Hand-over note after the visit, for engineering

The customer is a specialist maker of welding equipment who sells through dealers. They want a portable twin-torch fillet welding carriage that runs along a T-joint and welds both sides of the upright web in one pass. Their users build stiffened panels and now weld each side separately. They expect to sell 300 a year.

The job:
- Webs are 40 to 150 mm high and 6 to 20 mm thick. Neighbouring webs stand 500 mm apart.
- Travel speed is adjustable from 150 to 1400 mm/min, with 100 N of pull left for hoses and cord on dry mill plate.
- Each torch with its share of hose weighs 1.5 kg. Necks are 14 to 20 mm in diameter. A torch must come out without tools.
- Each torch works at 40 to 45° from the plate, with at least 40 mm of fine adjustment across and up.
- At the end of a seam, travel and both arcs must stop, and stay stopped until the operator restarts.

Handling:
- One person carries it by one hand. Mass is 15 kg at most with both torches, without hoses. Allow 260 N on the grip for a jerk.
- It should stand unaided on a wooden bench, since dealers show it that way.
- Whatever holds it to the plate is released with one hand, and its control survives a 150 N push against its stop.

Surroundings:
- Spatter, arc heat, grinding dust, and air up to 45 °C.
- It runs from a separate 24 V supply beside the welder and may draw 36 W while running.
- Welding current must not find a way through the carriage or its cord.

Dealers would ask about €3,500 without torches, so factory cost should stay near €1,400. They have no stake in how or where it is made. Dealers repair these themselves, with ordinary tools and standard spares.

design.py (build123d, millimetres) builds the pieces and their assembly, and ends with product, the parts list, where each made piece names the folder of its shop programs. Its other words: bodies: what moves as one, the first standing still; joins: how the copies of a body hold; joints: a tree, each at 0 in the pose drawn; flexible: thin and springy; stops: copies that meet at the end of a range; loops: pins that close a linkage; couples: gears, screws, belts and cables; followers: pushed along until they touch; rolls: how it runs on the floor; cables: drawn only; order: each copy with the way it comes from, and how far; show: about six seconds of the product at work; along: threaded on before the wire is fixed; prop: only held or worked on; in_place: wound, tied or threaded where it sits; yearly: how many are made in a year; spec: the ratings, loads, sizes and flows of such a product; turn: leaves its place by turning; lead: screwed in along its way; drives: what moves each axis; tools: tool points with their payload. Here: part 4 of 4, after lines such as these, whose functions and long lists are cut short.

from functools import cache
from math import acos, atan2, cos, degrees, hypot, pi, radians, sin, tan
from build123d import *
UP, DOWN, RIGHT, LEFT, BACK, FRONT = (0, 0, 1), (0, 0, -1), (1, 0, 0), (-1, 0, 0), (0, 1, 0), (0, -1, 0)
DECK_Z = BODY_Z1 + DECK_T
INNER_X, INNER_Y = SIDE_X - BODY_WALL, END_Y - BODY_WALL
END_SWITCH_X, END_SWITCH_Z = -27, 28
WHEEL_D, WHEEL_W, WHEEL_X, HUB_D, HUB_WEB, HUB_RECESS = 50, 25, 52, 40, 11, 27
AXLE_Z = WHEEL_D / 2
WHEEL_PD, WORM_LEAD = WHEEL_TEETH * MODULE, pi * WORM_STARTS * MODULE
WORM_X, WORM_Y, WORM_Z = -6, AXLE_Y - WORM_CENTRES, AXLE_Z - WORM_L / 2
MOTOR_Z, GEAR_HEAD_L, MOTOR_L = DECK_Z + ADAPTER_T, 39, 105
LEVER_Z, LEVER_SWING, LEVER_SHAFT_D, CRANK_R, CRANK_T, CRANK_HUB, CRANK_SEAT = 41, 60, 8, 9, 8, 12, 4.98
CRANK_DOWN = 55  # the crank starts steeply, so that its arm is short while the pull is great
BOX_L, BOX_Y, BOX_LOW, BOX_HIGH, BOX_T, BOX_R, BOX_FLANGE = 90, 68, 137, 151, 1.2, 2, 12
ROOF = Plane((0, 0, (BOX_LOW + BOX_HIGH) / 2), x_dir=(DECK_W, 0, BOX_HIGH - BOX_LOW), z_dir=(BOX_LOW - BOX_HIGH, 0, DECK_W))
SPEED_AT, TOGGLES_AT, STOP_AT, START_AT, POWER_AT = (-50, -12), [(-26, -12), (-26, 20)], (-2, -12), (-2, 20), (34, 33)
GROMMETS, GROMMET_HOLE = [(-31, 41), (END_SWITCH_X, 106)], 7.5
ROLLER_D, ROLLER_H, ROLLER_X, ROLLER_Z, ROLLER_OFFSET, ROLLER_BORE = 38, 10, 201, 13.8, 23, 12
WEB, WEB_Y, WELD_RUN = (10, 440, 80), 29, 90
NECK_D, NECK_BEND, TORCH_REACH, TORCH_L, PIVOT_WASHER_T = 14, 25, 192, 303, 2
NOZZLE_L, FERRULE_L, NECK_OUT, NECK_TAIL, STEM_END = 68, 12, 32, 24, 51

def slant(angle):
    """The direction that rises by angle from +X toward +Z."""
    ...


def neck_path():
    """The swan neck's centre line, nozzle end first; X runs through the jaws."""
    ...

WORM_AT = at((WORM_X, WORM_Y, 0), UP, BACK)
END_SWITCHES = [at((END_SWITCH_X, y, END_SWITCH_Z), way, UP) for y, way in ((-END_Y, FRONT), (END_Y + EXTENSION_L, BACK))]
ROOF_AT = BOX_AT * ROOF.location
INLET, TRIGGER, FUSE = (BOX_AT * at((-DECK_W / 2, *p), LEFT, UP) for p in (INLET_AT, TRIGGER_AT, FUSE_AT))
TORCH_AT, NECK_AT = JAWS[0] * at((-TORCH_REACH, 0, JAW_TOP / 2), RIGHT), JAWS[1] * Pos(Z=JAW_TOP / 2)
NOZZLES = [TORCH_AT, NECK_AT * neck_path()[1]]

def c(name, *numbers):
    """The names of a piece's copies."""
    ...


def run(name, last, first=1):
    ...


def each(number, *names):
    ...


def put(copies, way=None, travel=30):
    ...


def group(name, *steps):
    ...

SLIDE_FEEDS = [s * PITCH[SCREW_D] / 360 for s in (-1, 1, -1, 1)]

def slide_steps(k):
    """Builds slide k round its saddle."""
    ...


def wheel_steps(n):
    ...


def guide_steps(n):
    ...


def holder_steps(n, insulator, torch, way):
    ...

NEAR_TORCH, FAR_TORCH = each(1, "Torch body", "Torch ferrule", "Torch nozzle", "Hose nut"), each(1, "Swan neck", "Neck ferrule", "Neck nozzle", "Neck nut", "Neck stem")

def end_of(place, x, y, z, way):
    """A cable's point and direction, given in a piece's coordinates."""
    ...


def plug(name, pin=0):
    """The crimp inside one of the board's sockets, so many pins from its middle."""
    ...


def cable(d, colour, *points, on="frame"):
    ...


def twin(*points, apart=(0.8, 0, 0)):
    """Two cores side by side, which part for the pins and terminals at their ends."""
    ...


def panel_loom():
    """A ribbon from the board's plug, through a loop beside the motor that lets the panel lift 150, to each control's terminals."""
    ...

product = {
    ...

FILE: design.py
    # 24 V, 1.5 A: from a double-insulated supply that stands by the welder, through plug, fuse and power switch to the board.
    # The circuit floats, and there is no earth core, so welding current finds no way through the carriage's cord.
    # Stop button and both end switches lie in series. They feed the coil of a relay that Start pulls in and that holds itself; its second contact passes the supply to the H-bridge and both trigger relays.
    # So each stop cuts travel and arcs until Start is pressed again. The direction toggle's second pole bridges the trailing end switch, so the carriage backs off a stop.
    # 5 V, 30 mA: the board's regulator, for controller, encoder and panel.
    # Motor: a twin lead from the DRV8871, limited to 1.3 A. Encoder: four cores.
    # Panel, by one ribbon: speed three cores, direction five, weld three (near torch, off, both), stop two, start two.
    # Trigger socket: the contacts of both trigger relays, by one four-core cable. There is no brake and no fan.
    "cables": [
        cable(18, "dark grey", end_of(TORCH_AT, 0, 0, TORCH_L, UP), ((-60, -29, 233), slant(155)), ((-115, -29, 249), LEFT), ((-175, -29, 234), slant(205)), on="near angle"),
        cable(7, "black", end_of(INLET, 0, 0, 38, UP), ((-145, 52, 105), slant(230)), ((-170, 46, 55), (-0.2, -0.2, -1)), ((-168, 20, 12), (0.3, -1, -0.6)),
              ((-147, -26, 3.6), (0.5, -1, 0)), ((-98, -114, 3.6), (0.6, -1, 0))),
        cable(1.6, "red", end_of(INLET, 0, 3, -13, DOWN), ((-49, 63, 124), (0, 1, -0.2)), ((-54, 74, 119), (-0.2, 1, -0.3)), end_of(FUSE, 0, -5, -15, BACK)),
        cable(1.6, "red", end_of(FUSE, 0, 0, -20, DOWN), ((-25, 101, 135), (1, 0.2, 1)), ((20, 103, 170), (1, 0, 0.6)), end_of(ROOF_AT, POWER_AT[0], POWER_AT[1] + 3, -13 - BOX_T, UP)),
        cable(1.6, "red", plug("supply", -0.5), ((-1, 42, 184), (1, 0.3, 0)), ((38, 57, 160), (0, 0.3, -1)), ((38, 80, 135), BACK), ((37, 97, 160), UP),
              end_of(ROOF_AT, POWER_AT[0], POWER_AT[1] - 3, -13 - BOX_T, UP)),
        cable(1.6, "black", plug("supply", 0.5), ((1, 44, 182), (1, 0.3, 0)), ((42, 62, 156), (0, 0.3, -1)), ((36, 98, 132), (-0.6, 1, 0)), ((-20, 106, 142), LEFT),
              ((-58, 84, 146), FRONT), ((-56, 58, 146), (0.5, -1, -0.3)), ((-49, 52, 136), DOWN), end_of(INLET, 3, 0, -13, UP)),
        cable(3.5, "grey", plug("trigger"), ((21, 42, 179), (1, 0.3, 0)), ((38, 48, 163), (0.2, 0.3, -1)), ((40, 72, 105), (0, 1, -0.8)), ((5, 98, 85), LEFT), end_of(TRIGGER, 0, 0, -13, UP)),
        *panel_loom(),
        *twin(plug("motor"), ((26, 60, 128), (0.2, 1, 1)), ((28, 70, 154), UP), end_of(WORM_AT, 4, -20, MOTOR_Z + MOTOR_L - 4, BACK), apart=(0.6, 0.6, 0)),
        cable(3, "grey", plug("encoder"), ((31, 57, 150), (0.1, 0.25, 1)), end_of(WORM_AT, -4, -20, MOTOR_Z + MOTOR_L - 4, BACK)),
        *twin(plug("near end"), ((*GROMMETS[0], DECK_Z + 3), DOWN), ((*GROMMETS[0], 50), DOWN), ((-31, 31, 40), FRONT), ((-31, -20, 49.3), FRONT),
              ((-31, -46, 49.3), FRONT), ((-28, -92, 38), (0, -1, -0.5)), ((END_SWITCH_X, -INNER_Y, END_SWITCH_Z), FRONT), end_of(END_SWITCHES[0], 0, 0, -6, UP)),
        *twin(plug("far end"), ((-42, 54, 78), BACK), ((-36, 92, 76), (0.4, 1, 0)), ((*GROMMETS[1], DECK_Z + 4), DOWN), ((*GROMMETS[1], 37), DOWN),
              ((END_SWITCH_X, INNER_Y + 1, END_SWITCH_Z), BACK), end_of(END_SWITCHES[1], 0, 0, -6, UP)),
    ],
    # Screws and nuts that are not set in use go in with medium threadlocker, the knuckle bolt with a strong one; worm, chain, crank slot and slide screws are greased.
    # Motor, encoder and end switches are plugged in before the box goes on. The box is wired on the bench, and no lead ties it to the deck as it comes down;
    # its two plugs, and then the panel's, go into the board's top edge through the roof's window.
    "order": [
        put("Chassis-1"), put(c("Axle snap ring", 1, 3), LEFT), put(c("Axle snap ring", 2, 4), RIGHT),
        put(each(1, "Worm bearing inner ring", "Worm bearing outer ring"), UP, 50), put("Worm wheel-1", UP, 50),
        group("chain", put(run("Sprocket", 2)), {"put": ["Chain-1"], "in_place": "threaded"}),
        put("@chain", UP, 50), put(run("Axle", 2), RIGHT, 130), put([*run("Sprocket pin", 2), "Worm wheel pin-1"], UP, 45),
        *[step for n in range(1, 5) for step in wheel_steps(n)],
        group("magnet", put("Magnet bracket-1"), put("Pole plate-1", DOWN), put(run("Pole screw", 2), UP), put(run("Magnet", 2), DOWN)),
        put("@magnet", UP, 50),
        group("crank", put("Crank-1"), put("Crank pin-1", BACK)), {"put": ["@crank"], "path": [[-11, 0, 0], [0, 0, 30]]},
        put("Shaft hanger-1", UP), put(run("Hanger screw", 2), UP), put("Shaft collar-1", UP), put("Lever shaft-1", FRONT, 120),
        put(run("Lever shaft pin", 2), slant(90 + CRANK_DOWN)),
        put(each(1, "End switch", "End switch plunger"), FRONT), put("Switch extension-1", BACK), put(each(2, "End switch", "End switch plunger"), BACK),
        group("deck", put("Deck-1"), put(["Slide post-1", "Handle post-1"], UP), put(run("Post foot screw", 4), DOWN), put(run("Grommet", 2), UP), put("Chain shoe-1", DOWN)),
        put("@deck", UP), put(run("Deck screw", 6), UP), put("Shoe nut-1", UP),
        group("worm shaft", put("Worm shaft-1"), put(each(1, "Thrust bearing inner ring", "Thrust bearing outer ring"), DOWN, 45)),
        group("motor", put(["Gearmotor-1", "Gearmotor shaft-1"]), put("Motor adapter-1", DOWN), put(run("Motor screw", 4), DOWN, 40), put("@worm shaft", DOWN),
              put("Snap ring-1", DOWN, 40), put("Motor set screw-1", BACK), put("Worm-1", DOWN, 40), put("Worm pin-1", BACK)),
        # The bottom is still open: an anvil stands in the worm well's drain and backs the lower bearing's inner ring as the shaft goes in.
        put("@motor", UP, 60) | {"lead": WORM_LEAD, "at": [WORM_X, WORM_Y, AXLE_Z]}, put(run("Adapter screw", 4), UP),
        put("Bottom cover-1", DOWN), put(run("Bottom screw", 8), DOWN),
        group("board", put("Board stand-1"), put(run("Standoff", 4), FRONT), put("Board-1", BACK), put(run("Board screw", 4), BACK)),
        put("@board", UP, 130), put(run("Stand screw", 2), UP, 130),
        group("box", put("Box shell-1"), put("Box front-1", FRONT), put("Box back-1", BACK), put(run("Clinch nut", 4), -ROOF.z_dir, 8),
              put(["Supply socket-1", "Trigger socket-1", "Fuse holder-1"], LEFT), put([*run("Ring nut", 2), "Panel nut-3"], RIGHT),
              put("Power switch-1", -ROOF.z_dir), put("Bush nut-1", ROOF.z_dir)),
        put("@box", UP, 200), put(run("Box screw", 4), UP), put("Post seal-1", UP, 50),
        group("panel", put("Panel-1"), put(each(1, "Speed potentiometer", "Direction toggle", "Weld toggle"), -ROOF.z_dir), put(["Stop button-1", "Start button-1"], ROOF.z_dir),
              put(["Potentiometer nut-1", *run("Boot nut", 2)], ROOF.z_dir), put(run("Panel nut", 2), -ROOF.z_dir), put("Speed knob-1", ROOF.z_dir)),
        put("@panel", ROOF.z_dir), put(run("Panel screw", 4), ROOF.z_dir),
        put("Rating plate-1", UP), put("Heat shield-1", UP), put(run("Shield screw", 2), UP),
        group("detents", put("Plunger holder-1"), *[put(each(n, "Ball plunger", "Plunger ball"), BACK) for n in (1, 2)]),
        put("@detents", UP), put(run("Holder screw", 2), UP), put("Magnet lever-1", FRONT), put("Lever washer-1", FRONT), put("Lever nut-1", FRONT),
        *guide_steps(1), *guide_steps(2),
        group("near head", put("Near saddle-1"), *slide_steps(0), *slide_steps(1),
              put("Near bracket-1", BACK), put(run("Bracket washer", 2), BACK), put(run("Near bracket screw", 2), BACK)),
        put("@near head", UP, 180), put(run("Slide post screw", 4), RIGHT, 40),
        group("near holder", *holder_steps(1, "Near insulator-1", NEAR_TORCH, BACK)),
        {"put": ["@near holder"], "path": [[0, 8, 0], [0, 0, 250]]}, put("Pivot washer-1", FRONT), put("Pivot wing screw-1", FRONT),
        put("Grip core-1", FRONT), put("Spigot screw-1", RIGHT), put("Grip-1", FRONT, 130), put("Grip washer-1", FRONT), put("Grip screw-1", FRONT),
        put("Post foot-1", BACK), put(run("Foot screw", 3), BACK, 50), put("Post-1", RIGHT), put(["Post bolt-1", "Post screw-1"], RIGHT, 45),
        put("Arm head-1", UP), put(run("Arm head screw", 4), UP, 40),
        put("Arm link-1", RIGHT), put("Knuckle cheek-1", FRONT), put(each(1, "Cheek screw", "Knuckle bolt"), FRONT, 50), put("Knuckle latch-1", FRONT),
        put("Knuckle washer-1", BACK), put("Clamp lever-1", BACK), put("Cable hook-1", DOWN),
        group("rod", put("Rod-1"), put("Rod cap-1", UP), put("Rod core-1", DOWN)),
        group("far head", put("Far saddle-1"), *slide_steps(3), *slide_steps(2), put("Arm sleeve-1", BACK), put(run("Sleeve screw", 2), BACK, 45),
              put("Rod block-1", FRONT), put(run("Rod block screw", 2), FRONT, 50), put("Rod liner-1", UP, 50), put("@rod", UP, 130), put("Rod clamp screw-1", FRONT, 40),
              put("Far bracket-1", FRONT), put(c("Bracket washer", 3, 4), FRONT), put(run("Far bracket screw", 2), FRONT, 40)),
        put("@far head", UP, 130), put("Nut plate-1", DOWN), put("Reach washer-1", UP), put("Reach wing screw-1", UP),
        group("far holder", *holder_steps(2, "Far insulator-1", FAR_TORCH, FRONT)),
        put("@far holder", FRONT), put("Pivot washer-2", BACK), put("Pivot wing screw-2", BACK),
        put("Supply plug-1", LEFT), put("Web-1", FRONT, WEB[1]),
    ],

    "show": [
        {"move": {"swing": 50, "magnet lever": LEVER_SWING, "near lift knob": 15 / SLIDE_FEEDS[1], "near cross knob": -15 / SLIDE_FEEDS[0]}, "seconds": 1.2},
        {"move": {"reach": 30, "rod.slide": -25, "far lift knob": -10 / SLIDE_FEEDS[2], "far cross knob": 10 / SLIDE_FEEDS[3], "far angle": 10, "near angle": 6,
                  "near guide": -13, "far guide": -13}, "seconds": 0.8},
        {"move": {"reach": 0, "rod.slide": 0, "far lift knob": 0, "far cross knob": 0, "far angle": 0, "near angle": 0, "near guide": 0, "far guide": 0}, "seconds": 0.8},
        {"move": {"swing": 0, "magnet lever": 0, "near lift knob": 0, "near cross knob": 0}, "seconds": 1.2},
        {"move": {"travel": -degrees(2 * WELD_RUN / WHEEL_D), "web": WELD_RUN, **{f"{end} roller": -degrees(2 * WELD_RUN / ROLLER_D) for end in ("near", "far")}},
         "seconds": 3.5, "steady": True},
    ],
    "spec": {
        "grams": 12500,
        "volts": 24, "watts": 36,
        "loads": [{"on": "Grip-1", "newtons": 260, "way": UP}, {"joint": "magnet lever", "newtons": 150}],  # carried with a jerk; a hand against the lever's stop
        # Shielding gas runs freely through each torch; its valve sits in the wire feeder and opens with the trigger relay.
        "flows": [{"of": "argon", "bar": 0.1, "in": list(inlet.position), "out": list((nozzle * Pos(4.5, 0, 3)).position)}
                  for inlet, nozzle in zip((TORCH_AT * Pos(Z=TORCH_L - 2), NECK_AT * neck_path()[2] * Pos(Z=STEM_END - 2)), NOZZLES)],
    },
}
